Hand-over note after the visit to the catering wholesaler

The customer fits out doner shops and wants to sell them an automatic doner kebab slicing machine. It roasts an upright stack with ten electric heaters and cuts it in wide slices. Their shops can't find enough people who carve evenly, and carving beside the heat wears them out. They expect to take 150 a year.

**Meat.** Stacks are up to 620 mm across and 760 mm tall. The usual limit is 150 kg, but some cooks load 220 kg and the machine must carry that. The stack turns at 3 rpm, either way. It is never quite round and shrinks all day, and the slices must stay even. Slice thickness is set from 1 to 6 mm without tools. One pass down a full stack may take 4 s. They want the stack cut right down to its plate, and the slices held above 65 °C until served.

**Place.** It stands on their counter stand, whose top is 680 by 760 mm, and all feet must land on it. The bay is 1,500 mm wide, 1,750 mm deep with plug and lead, and 1,700 mm high above the stand. The machine may weigh 300 kg without meat.

**Supply.** 400 V three-phase from a 32 A socket, 13.8 kW in all. Cooks want to switch each heater by itself.

**Use.** Twelve hours a day in heat, salt and fat. It is wiped down, never hosed, so IP20 will do. Whatever touches meat or catches fat should come off by hand each night. Staff also want to start a cut from the till.

**Safety.** Emergency stop to ISO 13850 and EN 60204-1. Nothing may drop when power fails, and it must not restart by itself.

We would build it in our usual way: welding, turning, cutting and folding of sheet, milling, grinding and assembly in house. Outside firms do our castings, mouldings, rubber, springs, hardening, circuit boards and forgings.

## Design

**What the stack asks for**

A 220 kg stack presses down with 2,160 N. The spit stands upright, so weight gives no turning load. The knife head bears on the meat with about 20 N, which at 310 mm radius is 6 N m. Starting the stack (½ × 220 × 0.31² = 10.6 kg m²) to 3 rpm in half a second takes another 7 N m. I ask for 30 N m, to cover meat that catches.

The knife must reach from outside a 310 mm radius nearly to the spit, over the stack's whole height. At 300 mm/s, 760 mm takes 2.5 s.

**Moving the knife in straight lines**

The knife could hang on an arm that swings about a column beside the meat. From a column 430 mm to the side, the arm would be 570 mm long. Moving the edge 320 mm would then turn the blade by 320/570 rad, or 32°, so its angle to the meat would never stay right. I let the whole column slide toward the meat and the arm slide up and down it. The edge travels from 374 to 54 mm from the spit axis and up to 1,303 mm above the stand.

The column stands outside the base on a 12 mm saddle, which passes through an 18 mm slot shut by a brush. Column and arm weigh about 65 kg (estimate) and hang 140 mm outside the nearer rail. That lifts the inner rail's blocks with 638 N × 140/130 = 690 N, so I use size 20 profile rails, which hold both ways. A 16 × 5 ball screw gives 300 N for 300 × 5/(2π × 0.9) = 0.27 N m. The 1.2 N m closed-loop stepper leaves room for the torque it loses at 1,200 rpm.

For the lift, the same screw would have to run at 3,600 rpm. Over 1.1 m it would whip at about 1,700. A 25 mm AT5 belt on 22-tooth pulleys moves 110 mm a turn. Arm and head weigh about 15 kg (estimate), or 147 N, against 300 N rated. That is 90 W at the belt from a 200 W servo through 10:1. This drive can run backward under load, so the motor has a spring-set brake. With the 15 kg taken at the blade, 360 mm forward and 430 mm across, the size 15 blocks see 265 and 316 N each. The 50 × 50 × 2 cross arm bends about 0.14 mm.

**Even slices from uneven meat**

A head pushed against the meat by a spring would drag the 65 kg column with it: 65 N at 1 m/s², enough to dent soft meat. Instead a light feeler bar rides just under the edge and turns an angle sensor, 2.5° for each millimetre. The approach axis follows that signal. At 100 mm/s against 300 mm/s of lift it follows slopes up to 1 in 3. On steeper ones the lift must slow down.

The blade is a 140 mm disc of 420 steel, 2 mm thick and hardened to 53 HRC. At 3,000 rpm its edge runs at 22 m/s, and the 125 W motor gives 0.4 N m. An M6 thumb screw slides the head on its bed for slices from 0.5 to 7 mm. The motor carrier shifts by up to 6 mm as the blade wears. A small actuator presses a conical stone on the running blade.

**Turning and holding the spit**

A 50:1 worm reducer with a stepper hangs under a bridge in the base. The stepper gives 1.4 N m at 150 rpm; times 50 and 0.48 efficiency, that is 34 N m. A tapered roller bearing takes the weight. The spit's cup stands on an 8 mm centre ball and is driven by two 10 mm balls, over which it rides if the meat jams. Leaving friction out, that happens at weight × 1.73 × 16 mm: with the spit's own 12 kg, about 44 N m for a 150 kg stack, but 9 N m when 20 kg is left. The cut then needs about 20 N × 150 mm = 3 N m. Drive head and cap are 420, hardened to 48 HRC.

A 440 mm meat plate, 3 mm thick, overhangs its 220 mm flange by 110. A 620 mm stack of 220 kg overhangs the plate in turn. If the plate's rim takes that part, 1,072 N stands 110 mm outside the flange, and another 816 N 61 mm out on average. Over the flange's 691 mm rim, less the plate's 15 mm slot, that is 248 N mm per mm, or 165 MPa. The flange, loaded at its rim, bends over the 58 mm cup below it: 2,160 × 81/182 = 961 N mm per mm. At 6 mm thick that would be 160 MPa. 304 yields at 205 MPa, only 1.28 times as much and short of the usual 1.5, so the flange is 8 mm thick: 6 × 961/8² = 90 MPa. By the same rule the plate must become 4 mm thick, for 93 MPa. A socket on a 50 mm box-section post holds the spit's top, and a wing screw frees it.

**Heat that follows the meat**

Ten 1,300 W elements in one flat bank 484 mm wide would leave its edges 116 mm farther from a full stack than its middle. Measured front to rear in the same way, the gap to two banks set at 120° to each other varies by only about 33 mm. The heater rides on a 20 mm bar at the right and a roller at the left. It follows the shrinking stack over 300 mm and leans back up to 10° by a jack screw. The chain needs 230 N × 18.4 mm = 4.2 N m. At 8 rpm it moves 15 mm/s.

The elements are split 4/3/3 over the phases, so the busiest draws 4 × 1,300/230 = 22.6 A. Each has its own switch. The element pans are welded at mid height only, so both ends can grow.

**Where the fat goes**

A deck tray round the spit drips into a front tray that falls 5.5°, and this drains into a bin over a 400 W warmer. A V-ring turns with the drive head and keeps fat off the spindle seal.

**Making 150 a year**

At this number dies don't pay. Nearly every piece we make is 304 stainless, mostly laser-cut from 1 to 12 mm stock, folded where needed and TIG-welded, with turned parts at the bearings. Rail seats are milled after welding, because welding pulls them. Rails, screw, belt, motors, elements and switchgear are bought.

**Cables, assembly and service**

Cables run from the cabinet through a duct into the base. One cable chain takes them to the column and a second to the arm. The heater's cable hangs in a loop behind. Leads to the elements are glass-braided.

The base is welded first, then takes spindle, rails and screw. Column and arm are built on the bench and bolted to the saddle from below. The deck tray is laid on the base before the column. Knife head, heater carriage, top support, cabinet and heater follow in that order. Then come the bin, front tray and spit, and last the link that holds the spit's top. The column's back comes off to reach the belt clamp's screws and the idler's nut. A new lift motor needs the front panels off too, and a new belt also the arm. The cabinet door comes off for the drivers.

**Check against the brief**

- Stack size: met. The edge starts 64 mm clear of a 620 mm stack, whose top is at 1,200 mm.
- 220 kg: missed for the plate until it is 4 mm thick; met for flange and the 10 mm bridge (1,150 N × 69 mm over 1,650 mm³ is 48 MPa); the ball seats are to be tested.
- 3 rpm both ways: met. The motor gives 34 N m, though a light stack rides over the drive balls before that.
- Slices of 1 to 6 mm without tools: met, 0.5 to 7 mm. At 3 mm a full stack gives slices about 2 × √(6/(1/310 + sin 15°/70)) = 59 mm wide; the buyer must say whether that is enough. Evenness on real meat is to be tested.
- Pass in 4 s: met on moderate slopes, 2.5 s plus ramps. Steep ledges are to be tested.
- Cut down to the plate: missed. Shield and cheeks hang 125 mm below the edge, so a stump of about that height is finished by hand. Only the controller keeps the head off the plate; no switch backs it up. Head and cross arm must be redrawn so that nothing hangs below the edge; where the feeler then rides has to be worked out. The edge must also sit 7 mm lower on the arm, so that the lift's lower stop, which now holds it at 453 mm, catches it 5 mm above the plates, which will reach 441 mm.
- Slices above 65 °C: to be tested.
- Feet on the stand: met, 656 by 620 mm over the feet.
- Bay: met. Width is 1,360 mm and depth about 1,580 mm with plug, lead and the heater leaned back, which leaves 170 mm for the guard. Height is 1,500 mm at the top of the stroke and 1,570 mm with the socket raised.
- Mass: not yet shown. A sum over the pieces comes to about 281 kg without the guard, so the first machine will be weighed with it.
- Supply: met. Between cuts, 13.0 kW for the elements and 0.4 for the warmer leave 0.4 for drives and controls. With every drive at its rated output it would briefly be about 14.1 kW, so a relay switches one element off while blade, lift or column runs. Even with all drives at their peak, which takes 10 A more at 48 V, that makes 14.1 + 0.5 − 1.3 = 13.3 kW. The busiest phase draws at most 22.6 + 1,200/230 = 27.8 A of the 32. A 230 V outlet could add 1 kW, so there is none. Each heater is switched alone.
- Twelve-hour days and IP20: to be tested.
- Off by hand: partly missed. Spit, plates, feeler, blade cover, front tray and bin come off by hand. The deck tray lies loose but must be tilted out under the heater carriage, which is to be tried. Slotted guide screws would keep the knife head on without a screwdriver, so its two front ones are thumb screws, and it comes off with its blade. A sheath must cover the bare edge first. To part the blade from the head takes a screwdriver, and a 4 mm rod to hold its spindle; the redrawn head needs a screw and a lock worked by hand. The heater's wings hang on screws with lock nuts and need pins that pull out. Splash shield and cheeks are welded to the arm and must be wiped in place. Shield and cheeks need a liner that pulls out below, since the cradle's beam bars the way up.
- Start from the till: a hand transmitter does this; its range is to be tested. Nothing yet keeps hands from the knife, so a guard must enclose its path, with a door locked until the blade stands still; about 18 kg are left for it once the meat plate is 4 mm thick.
- Stop and restart: met in the circuit. The stop drops both contactors and sets the lift brake, and only a separate start button resets them. A power failure does the same. The brake must then hold 147 N × 17.5 mm/10 = 0.26 N m at the motor; its rated torque isn't shown and must be had from the maker. How long the blade runs on is to be tested. The column stops about 120 mm short of the cabinet. A motor cowl 72 mm deep would come within about 75 mm of the cabinet's top edge, so it is 35 mm deep and ends 1,200 mm up, which leaves √(90² + 86²) = 124 mm for an arm.
- 150 a year: not shown. It takes no dies, but our hours for one machine, times 150, have to be worked out.

**Next steps**

The model that follows still lacks these changes, and release waits for all of them:

1. Draw guard and blade sheath.
2. Redraw head, cross arm and liner, and try them on meat.
3. Alter circuit and program for the guard's door lock.
4. Draw the 4 mm meat plate and the wings' pins.

design.py (build123d, millimetres) builds the pieces and their assembly, and ends with product, the parts list, where each made piece names the folder of its shop programs. Its other words: bodies: what moves as one, the first standing still; joins: how the copies of a body hold; joints: a tree, each at 0 in the pose drawn; stops: copies that meet at the end of a range; couples: gears, screws, belts and cables; followers: pushed along until they touch; springs: their two ends; cables: drawn only; order: each copy with the way it comes from, and how far; show: about six seconds of the product at work; beside: lies by the product; bends: pressed aside as the other moves; carries: the load of its use; yearly: how many are made in a year; spec: the ratings, loads, sizes and flows of such a product; drives: what moves each axis; tools: tool points with their payload; unit: two parts of one bought reducer or screw. Part 1 of 8:

FILE: design.py
"""Doner slicing robot with ten electric heaters and the wide-cut head."""

import math
import re
from collections import namedtuple
from functools import cache, partial, wraps

from build123d import *

# The origin is the spit axis on the counter. The pieces of one weldment share that weldment's origin.

# ---------------------------------------------------------------- features

X, Y, Z = Vector(1, 0, 0), Vector(0, 1, 0), Vector(0, 0, 1)
HERE = Location()
SIDES = (-1, 1)
CLEAR = {3: 3.4, 4: 4.5, 5: 5.5, 6: 6.6, 8: 9, 10: 10.5}  # clearance holes, ISO 273
PITCH = {3: 0.5, 4: 0.7, 5: 0.8, 6: 1.0, 8: 1.25, 10: 1.5, 12: 1.75}  # coarse threads, ISO 261
FOIL, SKIN, SHEET, STRAP, RIB, BRACKET, PLATE, FLANGE, SLAB, HEAVY = 1, 1.5, 2, 3, 4, 5, 6, 8, 10, 12  # stock thicknesses
FIT, PIN_FIT = 0.01, 0.02  # interference of ground bearing seats (k5 on shafts, N7 in bores), and of dowels in reamed holes
SEAM = 0.2  # gap at a folded corner
PLAY = 0.4  # a side, where one folded or welded part goes into another
SKIN_CORNERS = (SKIN - SEAM, SKIN - SEAM)  # both ends of a bend stop short of the corner
EDGE_BREAK = 0.3  # on the cut edges that a hand meets
SHORT_EDGE, SMALL_HOLE = 10, 26  # reliefs and screw holes are deburred too, but drawn square
Panel = namedtuple("Panel", "face normal t")


def sin(angle):
    return math.sin(math.radians(angle))


def cos(angle):
    return math.cos(math.radians(angle))


def tan(angle):
    return math.tan(math.radians(angle))


def rect(u0, u1, v0, v1, r=0):
    return [(u0, v0, r), (u1, v0, r), (u1, v1, r), (u0, v1, r)]


def slot(u0, v0, u1, v1, width):
    """A slot with round ends between two centres on one line of u or of v."""
    r = width / 2
    return rect(min(u0, u1) - r, max(u0, u1) + r, min(v0, v1) - r, max(v0, v1) + r, r)


def mirrored(half):
    """The whole of an outline that is symmetric about u = 0."""
    return [*half, *[(-p[0], *p[1:]) for p in reversed(half) if p[0]]]


def circle_of(n, diameter, start=0):
    return [(diameter / 2 * cos(start + 360 * k / n), diameter / 2 * sin(start + 360 * k / n)) for k in range(n)]


def grid(us, vs):
    return [(u, v) for u in us for v in vs]


def xy(points, z=0):
    return [(p[0], p[1], z, *p[2:]) for p in points]


def xz(points, y=0):
    return [(p[0], y, p[1], *p[2:]) for p in points]


def yz(points, x=0):
    return [(x, p[0], p[1], *p[2:]) for p in points]


def spot(point):
    return Vector(*tuple(point)[:3])


def sketch(corners):
    """A flat face through corners (x, y, z); a fourth number rounds that corner."""
    points, ends = [spot(c) for c in corners], []
    for k, corner in enumerate(corners):
        here, radius = points[k], tuple(corner)[3] if len(tuple(corner)) > 3 else 0
        if not radius:
            ends.append((here, None, here))
            continue
        back, on = (points[k - 1] - here).normalized(), (points[(k + 1) % len(points)] - here).normalized()
        half = back.get_angle(on) / 2
        ends.append((here + back * (radius / tan(half)), here + (back + on).normalized() * (radius / sin(half) - radius), here + on * (radius / tan(half))))
    edges = []
    for (start, middle, end), (following, _, _) in zip(ends, ends[1:] + ends[:1]):
        if middle is not None:
            edges.append(Edge.make_three_point_arc(start, middle, end))
        if (following - end).length > 1e-6:
            edges.append(Edge.make_line(end, following))
    return Face(Wire(edges))


def tab(corners, t, way):
    """A flat panel, t thick toward way: a plate, or the first panel of a folded piece."""
    face = sketch(corners)
    normal = face.normal_at() * (1 if face.normal_at().dot(way) > 0 else -1)
    extrude(face, t, dir=normal)
    return Panel(face, normal, t)


def flange(panel, a, b, *corners, leg=None, inset=(0, 0), r=None):
    """An edge flange on a to b, sized to the sharp corner: its further corners from b round to a, or one leg vector.
    The bend is relieved at both ends, and stops short of them by inset where another flange meets it."""
    a, b, t, normal = spot(a), spot(b), panel.t, panel.normal
    r = r or (t if t < 3 else 1.25 * t)
    face = sketch([a, b, *(corners or (b + leg, a + leg))])
    along = (b - a).normalized()
    out = along.cross(normal)
    if panel.face.is_inside((a + b) / 2 + out * 0.3):
        out = -out
    rise = face.center() - a
    rise = (rise - along * rise.dot(along)).normalized()
    angle = math.degrees(math.atan2(rise.dot(normal), rise.dot(out)))
    setback = (r + t * (angle > 0)) * tan(abs(angle) / 2)
    start, end = a + along * inset[0], b - along * inset[1]

    def strip(p, q, way, near, far):
        return sketch([p + way * near, q + way * near, q + way * far, p + way * far])

    scrap = [strip(a - along * 2 * t * bool(inset[0]), b + along * 2 * t * bool(inset[1]), out, -setback, t)]
    for tip, way, short in ((a, -along, inset[0]), (b, along, inset[1])):
        if not short and panel.face.is_inside(tip + way * 0.4 - out * (setback + 0.1)):
            scrap.append(strip(tip, tip + way * 1.5 * t, out, -setback - t, t))
    extrude(scrap, t, dir=normal, mode=Mode.SUBTRACT)
    root = start - out * setback
    axis = Axis(root + normal * (t + r if angle > 0 else -r), out.cross(normal) * math.copysign(1, angle))
    revolve(strip(root, end - out * setback, normal, 0, t), axis, abs(angle))
    turned_normal = normal * cos(angle) - out * sin(angle)
    extrude((face & strip(a - along * 2000, b + along * 2000, rise, setback, 2000)).faces(), t, dir=turned_normal)
    return Panel(face, turned_normal, t)


def folded(points, t, to_3d, low, high, side=1, r=None):
    """A strip folded along an open line of points, between two levels; the metal lies to the left of the line (side -1: right)."""
    below, above = to_3d(points, low), to_3d(points, high)
    (u0, v0), (u1, v1) = points[:2]
    way = spot(to_3d([(side * (v0 - v1), side * (u1 - u0))])[0])
    panels = [tab([below[0], below[1], above[1], above[0]], t, way)]
    for k in range(1, len(points) - 1):
        panels.append(flange(panels[-1], below[k], above[k], above[k + 1], below[k + 1], r=r))
    return panels


def corner_inset(t):
    """How far a bend stops short of a flange's end that lies one thickness and a seam from the corner."""
    return t - SEAM if t < 3 else 1.25 * t - SEAM


def pan(corners, t, way, heights):
    """A rectangular floor with a wall of the given height on each edge (0: none); the corners close to a seam."""
    floor, points, walls = tab(corners, t, way), [spot(c) for c in corners], []
    for k, height in enumerate(heights):
        if height:
            a, b = points[k], points[(k + 1) % 4]
            along, met = (b - a).normalized(), (bool(heights[k - 1]), bool(heights[(k + 1) % 4]))
            short, relief = t + SEAM, corner_inset(t)
            walls.append(flange(floor, a + along * short * met[0], b - along * short * met[1], leg=floor.normal * height, inset=(relief * met[0], relief * met[1])))
    return floor, walls


def window(*outlines, depth=12):
    """Cuts each outline through, depth to both sides of its plane."""
    extrude([sketch(corners) for corners in outlines], depth, both=True, mode=Mode.SUBTRACT)


def arc_slot(plane, radius, start, end, width):
    """Cuts a slot that runs round the plane's origin between two angles."""
    with BuildSketch() as cut:
        SlotArc(Edge.make_circle(radius, start_angle=start, end_angle=end), width)
    extrude(plane * cut.sketch, 6, both=True, mode=Mode.SUBTRACT)


def holes(d, way, points, depth=12):
    """Round holes along way, depth to both sides of each point."""
    add([Solid.make_cylinder(d / 2, 2 * depth, Plane(spot(p) - way * depth, z_dir=way)) for p in points], mode=Mode.SUBTRACT)


def tapped(d, way, points, depth):
    """Blind tapped holes from each point along way, drilled three pitches deeper than the thread."""
    core, bottom = (d - PITCH[d]) / 2, depth + 3 * PITCH[d]
    tool = Solid.revolve(sketch(xz([(0, 0), (d / 2, 0), (d / 2, depth), (core, depth), (core, bottom), (0, bottom + core / tan(59))])), 360, Axis.Z)
    add([Plane(spot(p), z_dir=way) * tool for p in points], mode=Mode.SUBTRACT)


def dimples(d, way, points, depth):
    """Blind holes from each point along way, depth to the drill's point."""
    tool = Solid.revolve(sketch(xz([(0, 0), (d / 2, 0), (d / 2, depth - d / 2 / tan(59)), (0, depth)])), 360, Axis.Z)
    add([Plane(spot(p), z_dir=way) * tool for p in points], mode=Mode.SUBTRACT)


def block(x0, x1, y0, y1, z0, z1, r=0, mode=Mode.ADD):
    extrude(sketch(xy(rect(x0, x1, y0, y1, r), z0)), z1 - z0, dir=Z, mode=mode)


def rod(d, start, way, length, mode=Mode.ADD):
    add(Solid.make_cylinder(d / 2, length, Plane(spot(start), z_dir=way)), mode=mode)


def turned(profile, mode=Mode.ADD):
    """A profile of (radius, z) turned about z."""
    revolve(sketch(xz(profile)), Axis.Z, mode=mode)


def hexagon(across_flats, z0, z1, mode=Mode.ADD):
    extrude(sketch(xy(circle_of(6, across_flats / cos(30)), z0)), z1 - z0, dir=Z, mode=mode)


def cut_edges(part, shortest, smallest):
    """The edges round both skins of a sheet or a tube; a skin runs on from its largest face through the bends."""
    beside, faces, edges = {}, sorted(part.faces(), key=lambda face: -face.area), []
    for face in faces:
        for edge in face.edges():
            beside.setdefault(edge, []).append(face)
    for _ in SIDES:
        skin = faces[:1]
        for face in skin:
            for edge in face.edges():
                other = next((other for other in beside[edge] if other != face), face)
                if other.normal_at(edge @ 0.5).dot(face.normal_at(edge @ 0.5)) > 0.999:
                    skin += [other] * (other not in skin)
                elif edge.length > (math.pi * smallest if edge.is_closed else shortest):
                    edges.append(edge)
        faces = [face for face in faces if face not in skin]
    return edges


def brushed(as_cut, shortest=SHORT_EDGE, smallest=SMALL_HOLE):
    """A piece too large or too limp for the tumbler: the deburring brush breaks its cut edges on both sides. as_cut stays at hand for the laser."""
    @wraps(as_cut)
    def make():
        with BuildPart() as part:
            add(as_cut())
            chamfer(cut_edges(part.part, shortest, smallest), EDGE_BREAK)
        return part.part

    make.as_cut = as_cut
    return make


Tube = namedtuple("Tube", "w h wall length start end", defaults=(0, 0))


def box_section(tube):
    """Box section along z from 0; the ends are mitred by start and end, rising toward +x."""
    w, h = tube.w / 2, tube.h / 2
    extrude(sketch(xz([(-w, -w * tan(tube.start)), (w, w * tan(tube.start)), (w, tube.length + w * tan(tube.end)), (-w, tube.length - w * tan(tube.end))])), h, both=True)
    outside, inside = rect(-w, w, -h, h, 2 * tube.wall), rect(tube.wall - w, w - tube.wall, tube.wall - h, h - tube.wall, tube.wall)
    extrude(sketch(xy(outside, -2 * w)) - sketch(xy(inside, -2 * w)), tube.length + 4 * w, dir=Z, mode=Mode.INTERSECT)


def at(point, way=Z, across=None):
    """The place whose z points along way."""
    return Location(Plane(spot(point), x_dir=across, z_dir=way))


def on(points, way=Z, frame=HERE):
    return [frame * at(p, way) for p in points]


def point_in(frame, point):
    return (frame * Pos(spot(point))).position


def way_in(frame, way=Z):
    return point_in(frame, way) - frame.position


def placed(piece, places):
    return [place * piece for place in places]


# ---------------------------------------------------------------- standard parts

CAP_HEAD = {3: (5.5, 2.5), 4: (7, 3), 5: (8.5, 4), 6: (10, 5), 8: (13, 6)}  # ISO 4762: head, key
BUTTON_HEAD = {3: (5.7, 1.65, 2), 4: (7.6, 2.2, 2.5), 5: (9.5, 2.75, 3), 6: (10.5, 3.3, 4)}  # ISO 7380: head, height, key
NUT = {4: (7, 3.2, 2.2), 5: (8, 4.7, 2.7), 6: (10, 5.2, 3.2), 8: (13, 6.8, 4), 10: (16, 8.4, 5), 12: (18, 10.8, 6)}  # flats, ISO 4032 and ISO 4035 heights
LOCK_NUT_HIGH = {5: 6.2, 8: 9.2}  # ISO 7040
CLINCH_HOLE, CLINCH_BODY, CLINCH_SHANK, STUD_HOLE = {4: 5.4, 5: 6.4, 6: 8.7}, {4: (7.9, 2), 5: (8.7, 2), 6: (11, 4)}, 0.9, 4.95  # self-clinching nuts, and studs M5
WASHER = {5: (5.3, 10, 1), 8: (8.4, 16, 1.6)}  # ISO 7089
EARTH_STACK, LUG_LONG = (0.6, 0.8), 13  # lock washer and ring terminal
BEARING = {"688": (8, 10.6, 16, 5), "6001": (12, 17.1, 28, 8), "6902": (15, 19.2, 28, 7), "6005": (25, 32, 47, 12), "32005": (25, 36, 47, 15)}  # bore, ring, outside, width


@cache
def make_standard(name):
    kind, size = name.split()
    d, length = [*map(float, re.findall(r"[\d.]+", size)), 0][:2]
    r, lead = d / 2, min(0.12 * d, 0.6)
    shank = [(r, 0), (r, lead - length), (r - lead, -length), (0, -length)]
    with BuildPart() as part:
        if kind == "ISO4762":
            head, key = CAP_HEAD[d]
            turned([(0, d), (0.45 * head, d), (head / 2, 0.9 * d), (head / 2, 0), *shank])
            hexagon(key, 0.45 * d, d, Mode.SUBTRACT)
        elif kind == "ISO7380":
            head, high, key = BUTTON_HEAD[d]
            turned([(0, high), (0.21 * head, high), (0.45 * head, 0.4 * high), (head / 2, 0.15 * high), (head / 2, 0), *shank])
            hexagon(key, 0.4 * high, high, Mode.SUBTRACT)
        elif kind in ("ISO4026", "ROD"):
            turned([(0, 0), *shank])
            if kind == "ISO4026":
                hexagon(r, -0.39 * length, 0, Mode.SUBTRACT)
        elif kind in ("ISO4032", "ISO4035"):
            hexagon(NUT[d][0], 0, NUT[d][1 if kind == "ISO4032" else 2])
            holes(d, Z, [(0, 0, 0)])
        elif kind == "ISO7040":
            hexagon(NUT[d][0], 0, NUT[d][1])
            rod(1.5 * d, (0, 0, 0), Z, LOCK_NUT_HIGH[d])
            holes(d, Z, [(0, 0, 0)])
        elif kind == "ISO4017":
            turned([(0, 0), *shank])
            hexagon(NUT[d][0], 0, round(0.67 * d, 1))
        elif kind == "CLINCH":
            neck, (body, high) = CLINCH_HOLE[d] / 2, CLINCH_BODY[d]
            turned([(r, -CLINCH_SHANK), (neck, -CLINCH_SHANK), (neck, 0), (body / 2, 0), (body / 2, high), (r, high)])
        elif kind == "STUD":
            turned([(0, 0), (r, 0), (r, length - lead), (r - lead, length), (0, length)])
        elif kind == "STANDOFF":
            turned(rect(r, 1.4 * r, 0, length))
        elif kind == "DIN1587":
            hexagon(NUT[d][0], 0, 0.8 * d)
            turned([(0, 0.8 * d), (0.77 * d, 0.8 * d), (0.77 * d, 2 * d, 0.75 * d), (0, 2 * d)])
            rod(d, (0, 0, 0), Z, 1.2 * d, Mode.SUBTRACT)
        elif kind in ("ISO7089", "DIN137"):
            bore, outside, thick = WASHER[d]
            turned(rect(bore / 2, outside / 2, 0, thick if kind == "ISO7089" else 0.5))
        elif kind == "DIN6798":  # serrated lock washer
            turned(rect(WASHER[d][0] / 2, WASHER[d][1] / 2, 0, EARTH_STACK[0]))
        elif kind == "DIN46234":  # ring terminal; its barrel points along x
            rod(WASHER[d][1], (0, 0, 0), Z, EARTH_STACK[1])
            block(0, LUG_LONG, -2, 2, 0, EARTH_STACK[1])
            rod(4.6, (LUG_LONG, 0, 2.5), -X, 6)
            holes(WASHER[d][0], Z, [(0, 0, 0)])
        elif kind == "ISO2338":
            turned([(0, 0), (0.8 * r, 0), (r, 0.2 * r), (r, length - 0.2 * r), (0.8 * r, length), (0, length)])
        elif kind == "BALL":
            Sphere(r)
    return part.part


@cache
def make_ring(bore, outside, width):
    """A bearing ring, a lip seal or a plain spring, standing on z = 0."""
    with BuildPart() as part:
        turned(rect(bore / 2, outside / 2, 0, width))
    return part.part


def make_inner_ring(number):
    bore, ring, _, width = BEARING[number]
    return make_ring(bore, ring, width)


def make_outer_ring(number):
    _, ring, outside, width = BEARING[number]
    return make_ring(ring + 0.1, outside, width)


SENSOR_D, SENSOR_PITCH = 8, 1  # M8 x 1 inductive sensors with two thin nuts
SENSOR_HOLE = 8.5


@cache
def make_proximity_sensor(length):
    with BuildPart() as part:
        turned([(0, 0), (SENSOR_D / 2 - 0.5, 0), (SENSOR_D / 2, -0.5), (SENSOR_D / 2, -length), (0, -length)])
    return part.part


TERMINAL_FOOT = 4.5


@cache
def make_terminal_block(length, width=24, high=22):
    """A row of screw terminals along x on z = 0, with a fixing hole at each end."""
    with BuildPart() as part:
        block(-length / 2, length / 2, -width / 2, width / 2, 0, high)
        block(-length / 2 - 12, length / 2 + 12, -6, 6, 0, TERMINAL_FOOT)
        holes(CLEAR[3], Z, xy(terminal_fixings(length)))
        holes(4.6, Z, xy(grid([10 * k - length / 2 + 5 for k in range(length // 10)], (-6, 6)), high), 3)
    return part.part


def terminal_fixings(length):
    return [(s * (length / 2 + 7), 0) for s in SIDES]


@cache
def make_gland(thread, bore, long=9):
    """Cable gland, EN 62444; the thread points to -z."""
    with BuildPart() as part:
        hexagon(thread + 4, 0, 5)
        turned([(bore / 2, -long), (thread / 2, -long), (thread / 2, 8), (thread / 2 + 2, 8), (thread / 2 + 2, 26, 5), (bore / 2, 26)])
        holes(bore, Z, [(0, 0, 0)])
    return part.part


def make_gland_nut(thread):
    with BuildPart() as part:
        hexagon(thread + 5, 0, 5)
        holes(thread, Z, [(0, 0, 0)])
    return part.part


WELD_NUT_FLATS, WELD_NUT_HIGH = 11, 5  # DIN 929 M6


def make_weld_nut():
    with BuildPart() as part:
        hexagon(WELD_NUT_FLATS, 0, WELD_NUT_HIGH)
        holes(6, Z, [(0, 0, 0)])
    return part.part


def make_metal_lock_nut():  # ISO 7042 M5; nylon would not last beside the elements
    with BuildPart() as part:
        hexagon(NUT[5][0], 0, 4)
        turned([(0, 4), (3.75, 4), (3.25, 5), (0, 5)])
        holes(5, Z, [(0, 0, 0)])
    return part.part


SMALL_GROMMET_HOLE, GROMMET_HOLE, LARGE_GROMMET_HOLE = 8, 14, 26


@cache
def make_grommet(hole=GROMMET_HOLE):
    """z = 0 is the panel's face."""
    r, bore = hole / 2 + 0.2, hole / 2 - 1.5
    with BuildPart() as part:
        turned([(bore, -6), (r - 0.8, -6), (r, -5), (r, 0), (hole / 2 + 2, 0), (hole / 2 + 2, 2, 1), (bore, 2)])
    return part.part


@cache
def make_buffer(d, length, stud, stud_long):
    """A stop on a threaded stud."""
    with BuildPart() as part:
        turned([(0, -stud_long), (stud / 2, -stud_long), (stud / 2, 0), (d / 2, 0), (d / 2, length, 2), (0, length)])
    return part.part


@cache
def make_idler_stud(neck, long):
    """The fixed part of an idler: z = 0 is its seat, and the wheel runs over long, from neck on."""
    with BuildPart() as part:
        turned([(0, -15), (4, -15), (4, 0), (9, 0), (9, neck - 0.1), (7, neck - 0.1), (7, neck + long + 0.1), (9, neck + long + 0.1), (9, neck + long + 2), (0, neck + long + 2)])
        hexagon(5, neck + long - 3, neck + long + 2, Mode.SUBTRACT)
    return part.part


SPACER_D, SPACER_LONG = 16, 12  # welded and tapped M5


def make_spacer():
    with BuildPart() as part:
        turned([(2.5, 0), (SPACER_D / 2, 0), (SPACER_D / 2, SPACER_LONG - 0.5), (SPACER_D / 2 - 0.5, SPACER_LONG), (2.5, SPACER_LONG)])
    return part.part


CableChain = namedtuple("CableChain", "wide high r fixed moving floor")  # the straight lengths of its two strands at rest, and the side along x on which its ends are screwed
CHAIN_WALL, CHAIN_END, CHAIN_END_HOLES = 3, 30, (8, 22)


def chain_end(chain, x, y):
    """An open channel along y from (x, y), with two holes in its floor."""
    half, inner = chain.high / 2, chain.wide / 2 - CHAIN_WALL
    block(x - half, x + half, y, y + CHAIN_END, -chain.wide / 2, chain.wide / 2)
    block(x - half - chain.floor * CHAIN_WALL, x + half - chain.floor * CHAIN_WALL, y, y + CHAIN_END, -inner, inner, mode=Mode.SUBTRACT)
    holes(CLEAR[4], X, [(x, y + along, 0) for along in CHAIN_END_HOLES], half)


def make_cable_chain(chain):  # bends about z, with its fixed end at -x; drawn as it lies at rest
    half, inner = chain.high / 2, chain.wide / 2 - CHAIN_WALL

    def band(near, far):
        inside, outside = chain.r + near, chain.r + far
        return sketch(xy([(-outside, chain.fixed), (-outside, -outside, outside), (outside, -outside, outside), (outside, chain.moving), (inside, chain.moving),
                          (inside, -inside, inside), (-inside, -inside, inside), (-inside, chain.fixed)]))

    with BuildPart() as part:
        extrude(band(-half, half), chain.wide / 2, both=True)
        extrude(band(CHAIN_WALL - half, half - CHAIN_WALL), inner, both=True, mode=Mode.SUBTRACT)
        gaps = [sketch(xy(rect(s * chain.r - chain.high, s * chain.r + chain.high, y, y + 12))) for s, long in zip(SIDES, (chain.fixed, chain.moving)) for y in range(6, int(long) - 12, 24)]
        gaps += [Rot(0, 0, -angle) * sketch(xy(rect(chain.r - chain.high, chain.r + chain.high, -6, 6))) for angle in range(15, 180, 25)]
        extrude(gaps, inner, both=True, mode=Mode.SUBTRACT)
        chain_end(chain, -chain.r, chain.fixed)
    return part.part


def make_moving_chain_end(chain):
    with BuildPart() as part:
        chain_end(chain, chain.r, chain.moving)
    return part.part


def chain_screws(chain, frame, s):
    """The places of the two screws in the fixed (-1) or the moving (1) end."""
    y = chain.moving if s > 0 else chain.fixed
    return on([(s * chain.r + chain.floor * (chain.high / 2 - CHAIN_WALL), y + along, 0) for along in CHAIN_END_HOLES], -X * chain.floor, frame)


# Screws in the drives, on the arm and in the head are set with medium thread lock, except thumb screws and those that clamp a setting.
FASTENERS = {}  # use: (standard, body, places)
SHARED = {  # one piece for all its uses
    "CLINCH M4": "Clinch nut", "CLINCH M5": "Large clinch nut", "STUD M5x10": "Flush stud", "ISO7380 M4x6": "Panel screw", "ISO7380 M4x8": "Long panel screw", "ISO7380 M5x10": "Large panel screw",
    "ISO4762 M3x8": "Terminal screw", "ISO4762 M5x10": "Socket screw", "ISO4035 M5": "Thin nut", "ISO4035 M8x1": "Sensor nut", "ISO7040 M8": "Lock nut", "ISO7089 M8": "Idler washer",
}


def nuts_for(screw, grip, kind="CLINCH"):
    """A nut on each screw of that name, grip below its head."""
    standard, body, places = FASTENERS[screw]
    return f"{kind} {re.search(r'M[0-9]+', standard)[0]}", body, [place * at((0, 0, -grip), -Z) for place in places]


def list_fasteners():
    """Each piece with its standard and all its places, and each use with its copies."""
    pieces, uses = {}, {}
    for use, (standard, _, places) in FASTENERS.items():
        piece = SHARED.get(standard, use)
        _, taken = pieces.setdefault(piece, (standard, []))
        uses[use] = [f"{piece}-{len(taken) + k + 1}" for k in range(len(places))]
        taken += places
    return pieces, uses


def fasteners(piece):
    standard, places = FASTENER_PIECES[piece]
    return placed(make_standard(standard), places)


# ---------------------------------------------------------------- base

BASE_X, BASE_FRONT, BASE_REAR = 340, -108, 650
BED_Z = 60
BED_TOP = BED_Z + PLATE
DECK_Z, RIM_Z, UPSTAND_Z = 230, 252, 290
INNER_X = BASE_X - SHEET
FEET = grid((-303, 303), (-70, 500))
FOOT_TOP, FOOT_BOSS_D, FOOT_BOSS_LONG = 62, 24, 22  # screwed out by 12, a foot still holds by 12
BED_DRAINS = grid((-225, 20, 225), [300])  # one in each bay, behind the warmer
FRAME_X = 95
FRAME_TUBE = Tube(40, 70, SHEET, BASE_REAR - BASE_FRONT - 2 * SHEET)
FRAME_TOP = BED_TOP + FRAME_TUBE.h + SLAB  # of the two pads under the spit bridge
LID_SCREWS, LID_SCREW_Z = (-35, 556), 214
LID_GAP, LID_RIM, LID_SEAL = 2, 10, 3  # a sponge strip, squeezed by a third, takes up the welded walls' scatter
LID_X, LID_FRONT, LID_REAR = INNER_X - LID_GAP, BASE_FRONT + SHEET + 0.5, BASE_REAR - SHEET - LID_GAP
SPARE_HOLES = grid((-35, 60), (155, 177))  # for the pendant's other bracket
DUCT_Y, DUCT_Z, DUCT = 620, 185, Tube(FRAME_TUBE.w, FRAME_TUBE.h, SHEET, 25)
SADDLE_SLOT = (-95, 477, 96, 114)  # too low for a hand, with room for a finger at both ends of the travel
SLOT_LIP, SLOT_BACK, BRUSH = 15, 32, 1.5  # hood and sill keep the mouth under 20 high and 120 from the buffers and the ball screw (ISO 13857)
SLOT_HOOD_SCREWS = grid(range(-75, 458, 133), [SADDLE_SLOT[3] + 22])
WIRING_Y, WIRING_Z = 556, (82, 166)
SLIDE_SENSOR_Y, SLIDE_SENSOR_Z = (392, 692), 212
WARMER_LEAD_X, WARMER_LEAD_Y, WARMER_GLAND, GLAND_PITCH = 30, -84, 16, 1.5  # a gland seals the lead in the bed
PENDANT_LEAD_Y, PENDANT_LEAD_Z = 36, 117
SLIDE_LEAD_X, SLIDE_LEAD_Z = (290, 310), (140, 212)
BED_LEFT, BED_STEP, BED_BACK, BED_NOTCH, BED_TAIL = -520, 586, 740, -262, 820  # the bed runs on under cabinet and post
RIB_DEEP, CABINET_RIB_Y = 30, 600  # two ribs cross under it, halved into each other
RIB_TAB = (-99, -77)
BASE_EARTH = at((-160, BASE_REAR - SHEET, 120), -Y, Z)


@partial(brushed, shortest=0, smallest=0)  # a hand wipes under it, so the mouths of its holes are broken too, the tapped ones with a hand countersink
def make_bed():
    with BuildPart() as part:
        tab(xy([(-BASE_X, BASE_FRONT), (BASE_X, BASE_FRONT), (BASE_X, BASE_REAR), (BED_NOTCH, BASE_REAR), (BED_NOTCH, BED_BACK, 5),
                (CABINET_X, BED_TAIL, 5), (BED_LEFT, BED_TAIL, 5), (BED_LEFT, BED_STEP, 5), (-BASE_X, BED_STEP)], BED_Z), PLATE, Z)
        holes(13, Z, xy(FEET, BED_Z))
        holes(8.5, Z, xy(BED_DRAINS, BED_Z))
        holes(CLEAR[8], Z, [*xy([*POST_BOLTS, *CABINET_BOLTS], BED_Z), *[point_in(PENDANT, p) for p in xy(CLAMP_BOLTS, BED_Z)]])
        holes(6, Z, xy([*SCREW_BRACKET_BOLTS, *WARMER_BOLTS], BED_Z))
        holes(5, Z, xy([*APPROACH_RAIL_HOLES, *APPROACH_MOTOR_BOLTS, *COUPLING_GUARD_SCREWS], BED_Z))
        holes(4, Z, [screw.position for screw in chain_screws(BASE_CHAIN, BASE_CHAIN_AT, -1)])
        holes(WARMER_GLAND, Z, [(WARMER_LEAD_X, WARMER_LEAD_Y, BED_Z)])
        window(*[xy(rect(s * LEDGE_X - (PLATE + SEAM) / 2, s * LEDGE_X + (PLATE + SEAM) / 2, RIB_TAB[0] - SEAM, RIB_TAB[1] + SEAM), BED_Z) for s in SIDES])
    return part.part


def make_frame_tube():
    with BuildPart() as part:
        box_section(FRAME_TUBE)
    return part.part


def make_bridge_pad():
    with BuildPart() as part:
        tab(xy(rect(-14, 14, -56, 56, 3)), SLAB, -Z)
        holes(6, Z, xy(grid([0], (-BRIDGE_BOLT_Y, BRIDGE_BOLT_Y))))
    return part.part


def make_bed_rib():  # carries the post's moment under the rear wall
    low, half = BED_Z - RIB_DEEP, (PLATE + SEAM) / 2
    with BuildPart() as part:
        tab(yz([(520, BED_Z), (550, low), (690, low), (705, BED_Z)], SUPPORT_X - PLATE / 2), PLATE, X)
        window(yz(rect(CABINET_RIB_Y - half, CABINET_RIB_Y + half, BED_Z - RIB_DEEP / 2, BED_Z), SUPPORT_X))
    return part.part


@brushed
def make_cabinet_rib():  # carries the cabinet's moment under the left wall to the frame tube
    low, half = BED_Z - RIB_DEEP, (PLATE + SEAM) / 2
    with BuildPart() as part:
        tab(xz([(BED_LEFT + 5, BED_Z), (BED_LEFT + 60, low), (-FRAME_X - 40, low), (-FRAME_X + 15, BED_Z)], CABINET_RIB_Y - PLATE / 2), PLATE, Y)
        window(xz(rect(SUPPORT_X - half, SUPPORT_X + half, low, low + RIB_DEEP / 2), CABINET_RIB_Y))
    return part.part


def duct_hole(x):
    half_w, half_h = DUCT.w / 2 + SEAM, DUCT.h / 2 + SEAM
    window(yz(rect(DUCT_Y - half_w, DUCT_Y + half_w, DUCT_Z - half_h, DUCT_Z + half_h, 2 * DUCT.wall), x))


def make_wall_rib():  # backs a tray ledge; its tab is welded in a slot of the bed
    root, (front, rear) = BASE_FRONT + SHEET, RIB_TAB
    with BuildPart() as part:
        tab(yz([(root, BED_TOP), (front, BED_TOP), (front, BED_Z + 1), (rear, BED_Z + 1), (rear, BED_TOP), (root + 34, BED_TOP), (root + 34, 90), (root + 10, 195), (root, 195)], -PLATE / 2), PLATE, X)
    return part.part


@brushed
def make_right_wall():
    with BuildPart() as part:
        tab(yz(rect(BASE_FRONT, BASE_REAR, BED_TOP, RIM_Z), INNER_X), SHEET, X)
        holes(CLEAR[5], X, yz(grid(LID_SCREWS, [LID_SCREW_Z]), BASE_X))
        holes(CLEAR[4], X, yz(grid([WIRING_Y], WIRING_Z), BASE_X))
        holes(CLEAR[6], X, yz(SPARE_HOLES, BASE_X))
        holes(SENSOR_HOLE, X, [(BASE_X, SLIDE_SENSOR_Y[0], SLIDE_SENSOR_Z)])
        holes(LARGE_GROMMET_HOLE, X, [(BASE_X, PENDANT_LEAD_Y, PENDANT_LEAD_Z)])
    return part.part


@brushed
def make_left_wall():
    with BuildPart() as part:
        tab(yz(rect(BASE_FRONT, BASE_REAR, BED_TOP, RIM_Z), -INNER_X), SHEET, -X)
        window(yz(rect(*SADDLE_SLOT, 2), -BASE_X))
        holes(CLINCH_HOLE[4], X, yz(SLOT_HOOD_SCREWS, -BASE_X))
        holes(CLEAR[5], X, yz(grid(LID_SCREWS, [LID_SCREW_Z]), -BASE_X))
        duct_hole(-BASE_X)
    return part.part


def make_front_wall():
    with BuildPart() as part:
        tab(xz(rect(-INNER_X, INNER_X, BED_TOP, DECK_Z - SHEET), BASE_FRONT), SHEET, Y)
    return part.part


def make_rear_wall():
    inset, lip = 8, 25
    with BuildPart() as part:
        wall = tab(xz(mirrored([(INNER_X, BED_TOP), (INNER_X, RIM_Z), (BASE_X - inset, RIM_Z), (BASE_X - inset, UPSTAND_Z)]), BASE_REAR), SHEET, -Y)
        flange(wall, (inset - BASE_X, BASE_REAR, UPSTAND_Z), (BASE_X - inset, BASE_REAR, UPSTAND_Z), leg=-Y * lip)
        holes(GROMMET_HOLE, Y, xz(zip(SLIDE_LEAD_X, SLIDE_LEAD_Z), BASE_REAR))
        holes(STUD_HOLE, Y, [BASE_EARTH.position])
    return part.part


def lid_skirt(rear):
    """The lower edge of the lid's side, from rear to front, with an ear at each screw."""
    rim, ear = DECK_Z - LID_RIM, LID_SCREW_Z - 12
    return [(rear, rim), *[p for y in LID_SCREWS[::-1] for p in ((y + 18, rim), (y + 18, ear, 3), (y - 18, ear, 3), (y - 18, rim))], (LID_FRONT, rim)]


def make_base_lid():
    short, relief = SHEET + SEAM, corner_inset(SHEET)
    with BuildPart() as part:
        top = tab(xy(rect(-LID_X, LID_X, BASE_FRONT, LID_REAR), DECK_Z), SHEET, -Z)
        for s in SIDES:
            flange(top, (s * LID_X, LID_FRONT, DECK_Z), (s * LID_X, LID_REAR - short, DECK_Z), *yz(lid_skirt(LID_REAR - short), s * LID_X), inset=(0, relief))
        flange(top, (short - LID_X, LID_REAR, DECK_Z), (LID_X - short, LID_REAR, DECK_Z), leg=-Z * LID_RIM, inset=(relief, relief))
        holes(CLINCH_HOLE[5], X, [(s * BASE_X, y, LID_SCREW_Z) for s in SIDES for y in LID_SCREWS])
        holes(HEAD_D + 3, Z, [(0, 0, DECK_Z)])
    return part.part


def make_lid_seal():
    rear = LID_REAR + LID_SEAL
    with BuildPart() as part:
        block(-LID_X, LID_X, LID_REAR, rear, DECK_Z - LID_RIM, DECK_Z)
        for s in SIDES:
            tab(yz([(LID_FRONT, DECK_Z), (rear, DECK_Z), *lid_skirt(rear)], s * LID_X), LID_SEAL, X * s)
        holes(CLEAR[5], X, [(s * BASE_X, y, LID_SCREW_Z) for s in SIDES for y in LID_SCREWS])
    return part.part


@brushed
def make_slot_hood():  # sheds what falls beside the saddle's slot, and clamps the brush
    (y0, y1, _, top), x = SADDLE_SLOT, -BASE_X - BRUSH
    with BuildPart() as part:
        folded([(x, top + SLOT_BACK), (x, top + 8), (-BASE_X - SLOT_LIP, top)], SKIN, xz, y0, y1, side=-1)
        holes(CLEAR[4], X, yz(SLOT_HOOD_SCREWS, x), 3)
    return part.part


@brushed
def make_slot_sill():  # falls outward
    y0, y1, low, _ = SADDLE_SLOT
    with BuildPart() as part:
        folded([(-BASE_X, low - 18), (-BASE_X, low), (-BASE_X - SLOT_LIP, low - 1.5)], SKIN, xz, y0, y1)
    return part.part


def make_slot_brush():  # shuts the slot; its bristles are drawn as a sheet, without those that the saddle has swept aside
    y0, y1, low, top = SADDLE_SLOT
    with BuildPart() as part:
        tab(yz(rect(y0, y1, low, top + SLOT_BACK), -BASE_X), BRUSH, -X)
        window(yz(rect(SADDLE_Y[0] - SEAM, SADDLE_Y[1] + SEAM, low, SADDLE_TOP + FOIL + SEAM), -BASE_X))
        holes(CLEAR[4], X, yz(SLOT_HOOD_SCREWS, -BASE_X))
    return part.part


def make_cable_duct():
    with BuildPart() as part:
        box_section(DUCT)
    return part.part


CORNER_Y, CORNER_OUT = (568, 648), 24


def make_corner_post():
    with BuildPart() as part:
        folded([(BASE_X, CORNER_Y[0]), (BASE_X + CORNER_OUT, CORNER_Y[0]), (BASE_X + CORNER_OUT, CORNER_Y[1]), (BASE_X, CORNER_Y[1])], SHEET, xy, BED_Z - 5, BEAM_Z, r=8)
    return part.part


def make_wiring_plate():  # carries the heater slide's terminals
    with BuildPart() as part:
        tab(yz(rect(WIRING_Y - 70, WIRING_Y + 12, WIRING_Z[0] - 10, WIRING_Z[1] + 10, 4), INNER_X), RIB, -X)
        holes(4, X, yz(grid([WIRING_Y], WIRING_Z), INNER_X))
        holes(3, X, [point_in(BASE_TERMINALS, (*p, 0)) for p in terminal_fixings(60)])
    return part.part


BASE_TERMINALS = at((INNER_X - RIB, WIRING_Y - 45, sum(WIRING_Z) / 2), -X, Z)


def make_foot():
    with BuildPart() as part:
        turned([(0, 0), (25, 0), (25, 6, 2), (10, 22), (6, 22), (6, FOOT_TOP - 0.5), (5.5, FOOT_TOP), (0, FOOT_TOP)])
    return part.part


def make_foot_boss():  # welded under the bed and tapped M12
    r = FOOT_BOSS_D / 2
    with BuildPart() as part:
        turned([(6, 0), (r, 0), (r, FOOT_BOSS_LONG - 1), (r - 1, FOOT_BOSS_LONG), (6, FOOT_BOSS_LONG)])
    return part.part


FASTENERS["Foot nut"] = "ISO4035 M12", "frame", on(xy(FEET, BED_Z - FOOT_BOSS_LONG), -Z)
FASTENERS["Lid screw"] = "ISO7380 M5x10", "frame", [at((s * BASE_X, y, LID_SCREW_Z), X * s) for s in SIDES for y in LID_SCREWS]
FASTENERS["Lid nut"] = nuts_for("Lid screw", 2 * SHEET + LID_GAP)
FASTENERS["Slot hood screw"] = "ISO7380 M4x8", "frame", on(yz(SLOT_HOOD_SCREWS, -BASE_X - BRUSH - SKIN), -X)
FASTENERS["Slot hood nut"] = nuts_for("Slot hood screw", SKIN + BRUSH + SHEET)
FASTENERS["Wiring plate screw"] = "ISO7380 M4x6", "frame", on(yz(grid([WIRING_Y], WIRING_Z), BASE_X), X)
FASTENERS["Base terminal screw"] = "ISO4762 M3x8", "frame", on(xy(terminal_fixings(60), TERMINAL_FOOT), Z, BASE_TERMINALS)

# ---------------------------------------------------------------- trays

DECK_X, DECK_FRONT, DECK_FLAT, DECK_REAR, DECK_RIM = 334, -113, 520, 590, 14
LIP_X, LIP_Y, DECK_LIP = 326, -116, Vector(0, -11, -28)  # the drip lip laps the front tray's floor by 16
DECK_TAB = (-54, 14)  # where it stands, and its height
DECK_TOP = DECK_Z + SKIN
DECK_RIB_X, DECK_RIB_Y, DECK_RIB_HIGH, DECK_RIB_WIDE = 144, (-98, 505), 16, 14
COLLAR_BORE, COLLAR_D, COLLAR_HIGH = 62, 70, 9
TRAY = Pos(0, -114, 231) * Rot(5.5, 0, 0)  # the rim's plane, falling to the front
TRAY_X, TRAY_LONG, TRAY_DEEP, TRAY_RIM, TRAY_LIP = 332, 272, 40, 30, 11
LEDGE_X, LEDGE_STOP, LUG_PLAY = 282, 8, 1
DRAIN_Y, DRAINS = 25 - TRAY_LONG, range(-240, 241, 120)  # the tray's low end drains into the bin
BIN_FRONT, BIN_REAR, BIN_TOP, BIN_RISE, BIN_PEAK, BIN_RIM = -365, -113, 140, 16, -175, 17
WARMER_X, WARMER_FRONT, WARMER_REAR, WARMER_Z, WARMER_LIP = 150, -353, 60, 23, 22  # the tail bears up against the bed
WARMER_BOLTS, WARMER_STUDS = (grid((-WARMER_X - 13, WARMER_X + 13), ys) for ys in ((-98, -74), [WARMER_FRONT + 18]))
WARMER_TOP = BED_Z - SKIN  # under its lid
ELEMENT_Y, ELEMENT_EARS = -235, (-110, 110)
WARMER_SCREWS = grid(ELEMENT_EARS, [ELEMENT_Y])


def make_deck_tray():  # its sides are welded on all along and ground, so that it is tight
    wide, shelf = DECK_X - SKIN, RIM_Z - 2
    with BuildPart() as part:
        floor = tab(xy(mirrored([(LIP_X, LIP_Y), (LIP_X, DECK_FRONT), (wide, DECK_FRONT), (wide, DECK_FLAT)]), DECK_Z), SKIN, Z)
        flange(floor, (-LIP_X, LIP_Y, DECK_Z), (LIP_X, LIP_Y, DECK_Z), leg=DECK_LIP)
        slope = flange(floor, (-wide, DECK_FLAT, DECK_Z), (wide, DECK_FLAT, DECK_Z), leg=Vector(0, 40, shelf - DECK_Z))
        flange(slope, (-wide, DECK_FLAT + 40, shelf), (wide, DECK_FLAT + 40, shelf), leg=Y * (DECK_REAR - DECK_FLAT - 40))
        holes(COLLAR_BORE, Z, [(0, 0, DECK_Z)])
    return part.part


@brushed
def make_left_deck_side():  # its rim laps the base's wall as far as the roller track
    top, end = RIM_Z + 0.5, TRACK_Y[0] - 4
    with BuildPart() as part:
        side = tab(yz(rect(DECK_FRONT, DECK_REAR, DECK_Z, top), -DECK_X), SKIN, X)
        flange(side, (-DECK_X, DECK_FRONT, top), (-DECK_X, end, top), leg=-X * DECK_RIM)
    return part.part


def make_right_deck_side():  # dips under the side flare
    with BuildPart() as part:
        tab(yz([(DECK_FRONT, DECK_Z), (DECK_REAR, DECK_Z), (DECK_REAR, RIM_Z, 2), (DECK_FRONT, RIM_Z - 2.5, 2)], DECK_X), SKIN, -X)
    return part.part


def make_deck_tab():  # to lift the deck by
    y, high = DECK_TAB
    left, right, foot = -DECK_X - DECK_RIM, -DECK_X - SKIN, RIM_Z + 0.5 + SKIN
    with BuildPart() as part:
        tab(xz([(left, foot), (right, foot), (right, foot + high, 2), (left, foot + high, 2)], y), SHEET, Y)
    return part.part


def make_deck_rib():
    with BuildPart() as part:
        folded([(0, 0), (0, DECK_RIB_HIGH), (DECK_RIB_WIDE, DECK_RIB_HIGH - 6)], SKIN, xz, *DECK_RIB_Y, side=-1)
    return part.part


def make_rib_end():
    with BuildPart() as part:
        tab(xz(rect(0, DECK_RIB_WIDE, 0, DECK_RIB_HIGH + 1, 1), DECK_RIB_Y[0]), SKIN, -Y)
    return part.part


def make_hub_collar():
    with BuildPart() as part:
        turned([(COLLAR_BORE / 2, 0), (COLLAR_D / 2, 0), (COLLAR_D / 2, COLLAR_HIGH - 1), (COLLAR_D / 2 - 1, COLLAR_HIGH), (COLLAR_BORE / 2, COLLAR_HIGH)])
    return part.part

@brushed
def make_front_tray():  # its front is welded on all along and ground, so that it is tight
    end, nose = SKIN - TRAY_LONG, SKIN + SEAM - TRAY_LONG - TRAY_RIM
    with BuildPart() as part:
        _, walls = pan(xy([(TRAY_X, 0), (-TRAY_X, 0), (-TRAY_X, end), (TRAY_X, end)], -TRAY_DEEP), SKIN, Z, (0, TRAY_DEEP, 0, TRAY_DEEP))
        for s, wall in zip(SIDES, walls):
            x, edge = s * TRAY_X, s * (TRAY_X + TRAY_RIM)
            rim = flange(wall, (x, 0, 0), (x, end, 0), (edge, nose, 0), (edge, 0, 0))
            flange(rim, (edge, 0, 0), (edge, nose + 6, 0), leg=-Z * TRAY_LIP)
        window(*[xy(slot(x - 20, DRAIN_Y, x + 20, DRAIN_Y, 5), -TRAY_DEEP) for x in DRAINS], depth=3)
    return part.part


@brushed
def make_tray_front():
    edge, nose = TRAY_X + TRAY_RIM - SKIN, -TRAY_LONG - TRAY_RIM
    with BuildPart() as part:
        wall = tab(xz(mirrored([(TRAY_X, -TRAY_DEEP, 2 * SKIN), (TRAY_X, 0)]), -TRAY_LONG), SKIN, Y)
        flange(wall, (-TRAY_X, -TRAY_LONG, 0), (TRAY_X, -TRAY_LONG, 0), (edge, nose, 0), (-edge, nose, 0))
    return part.part


def make_tray_lug():  # welded under the tray beside a ledge
    with BuildPart() as part:
        tab(yz([(-200, -TRAY_DEEP), (-200, -TRAY_DEEP - 12, 6), (-160, -TRAY_DEEP - 12, 6), (-160, -TRAY_DEEP)], -STRAP / 2), STRAP, X)
    return part.part


FRONT_FLARE = TRAY * Pos(0, -TRAY_LONG - TRAY_RIM + 8, SKIN) * Rot(-17, 0, 0)


@brushed
def make_front_flare():
    with BuildPart() as part:
        tab(xy(mirrored([(TRAY_X + 26, 0), (TRAY_X + 18, -62, 40)])), SKIN, Z)
    return part.part


@partial(brushed, shortest=40)  # the ends of its root lie in the weld
def make_side_flare():
    x, top, out, rise = TRAY_X - SKIN, 19, 58, 14
    with BuildPart() as part:
        root = tab(yz(rect(14 - TRAY_LONG, -6, -20, top), x), SKIN, -X)
        flange(root, (x, 14 - TRAY_LONG, top), (x, -6, top), (x, 165, top), (x + out, 165, top + rise, 25), (x + out, 10 - TRAY_LONG, top + rise, 120), (x, -TRAY_LONG - 72, top))
    return part.part


def make_tray_ledge():
    root, tip = point_in(TRAY, (0, 0, -TRAY_DEEP)), point_in(TRAY, (0, -TRAY_LONG - 0.3, -TRAY_DEEP))
    with BuildPart() as part:
        tab(yz([(BASE_FRONT, 145), (BASE_FRONT, root.Z), (root.Y, root.Z), (tip.Y, tip.Z), (tip.Y - 1, tip.Z + LEDGE_STOP), (tip.Y - 8, tip.Z + LEDGE_STOP, 2), (tip.Y - 8, tip.Z - 14, 4)], -RIB / 2), RIB, X)
    return part.part


@brushed
def make_meat_bin():  # its ends are welded on all along and ground, so that it is tight
    wide, top = BASE_X - SKIN, BIN_TOP - 2
    with BuildPart() as part:
        front, *_ = folded([(BIN_FRONT, top), (BIN_FRONT, BED_Z), (BIN_REAR, BED_Z), (BIN_REAR, top)], SKIN, yz, -wide, wide)
        flange(front, (-wide, BIN_FRONT, top), (wide, BIN_FRONT, top), (wide + 14, BIN_FRONT - 14, top), (-wide - 14, BIN_FRONT - 14, top))
    return part.part


def bin_end(s):
    """Its rising rim passes inside the front tray's lip as the bin is drawn."""
    x, peak = s * BASE_X, BIN_TOP + (BIN_PEAK - BIN_FRONT) * tan(BIN_RISE)
    with BuildPart() as part:
        wall = tab(yz([(BIN_FRONT, BED_Z, 2 * SKIN), (BIN_REAR, BED_Z, 2 * SKIN), (BIN_REAR, peak + 3, 3), (BIN_PEAK, peak), (BIN_FRONT, BIN_TOP)], x), SKIN, -X * s)
        flange(wall, (x, BIN_FRONT, BIN_TOP), (x, BIN_PEAK, peak), leg=X * s * BIN_RIM)
    return part.part


@brushed
def make_left_bin_end():
    return bin_end(-1)


@brushed
def make_right_bin_end():
    return bin_end(1)


def make_strainer():  # stands in the bin
    with BuildPart() as part:
        pan(xy(rect(-325, 325, -115, 115), 0), FOIL, -Z, (16, 0, 16, 0))
        window(*[xy(slot(x, y - 16, x, y + 16, 5)) for x, y in grid(range(-300, 301, 50), (-62, 0, 62))])
    return part.part


@brushed
def make_warmer_pan():
    high, inset = WARMER_TOP - WARMER_Z, SHEET + SEAM
    with BuildPart() as part:
        _, (_, right, _, left) = pan(xy(rect(-WARMER_X, WARMER_X, WARMER_FRONT, WARMER_REAR), WARMER_Z), SHEET, Z, (high - SEAM, high - SHEET) * 2)
        for s, wall in ((-1, left), (1, right)):
            flange(wall, (s * WARMER_X, WARMER_FRONT + inset, WARMER_TOP - SHEET), (s * WARMER_X, WARMER_REAR - inset, WARMER_TOP - SHEET), leg=X * s * WARMER_LIP)
        holes(CLEAR[6], Z, xy(WARMER_BOLTS, WARMER_TOP), 5)
        holes(CLEAR[5], Z, [*xy(WARMER_STUDS, WARMER_TOP), *xy(WARMER_SCREWS, WARMER_Z)], 5)
    return part.part


@brushed
def make_warmer_lid():  # shuts the element in and overhangs the pan; the bin stands on it
    with BuildPart() as part:
        tab(xy(rect(-WARMER_X - WARMER_LIP, WARMER_X + WARMER_LIP, WARMER_FRONT - 3, WARMER_REAR, 3), WARMER_TOP), SKIN, Z)
        holes(CLEAR[6], Z, xy(WARMER_BOLTS, WARMER_TOP))
        holes(STUD_HOLE, Z, xy(WARMER_STUDS, WARMER_TOP))
        holes(GROMMET_HOLE, Z, [(WARMER_LEAD_X, WARMER_LEAD_Y, WARMER_TOP)])
    return part.part


def make_heat_shield():  # lies under the element
    with BuildPart() as part:
        tab(xy(rect(-135, 135, -95, 95, 8)), FOIL, Z)
        holes(CLEAR[5], Z, xy(grid(ELEMENT_EARS, [0])))
    return part.part


def make_warmer_element():
    with BuildPart() as part:
        extrude(sketch(xy(rect(-100, 100, -70, 70, 40), 8)) - sketch(xy(rect(-92, 92, -62, 62, 32), 8)), 8, dir=Z)
        for s in SIDES:
            block(s * 108 - 10, s * 108 + 10, -8, 8, 0, 3)
            block(s * 99 - 2, s * 99 + 2, -8, 8, 0, 10)
        block(WARMER_LEAD_X - 15, WARMER_LEAD_X + 15, 64, 90, 4, 20)
        holes(CLEAR[5], Z, xy(grid(ELEMENT_EARS, [0])))
    return part.part
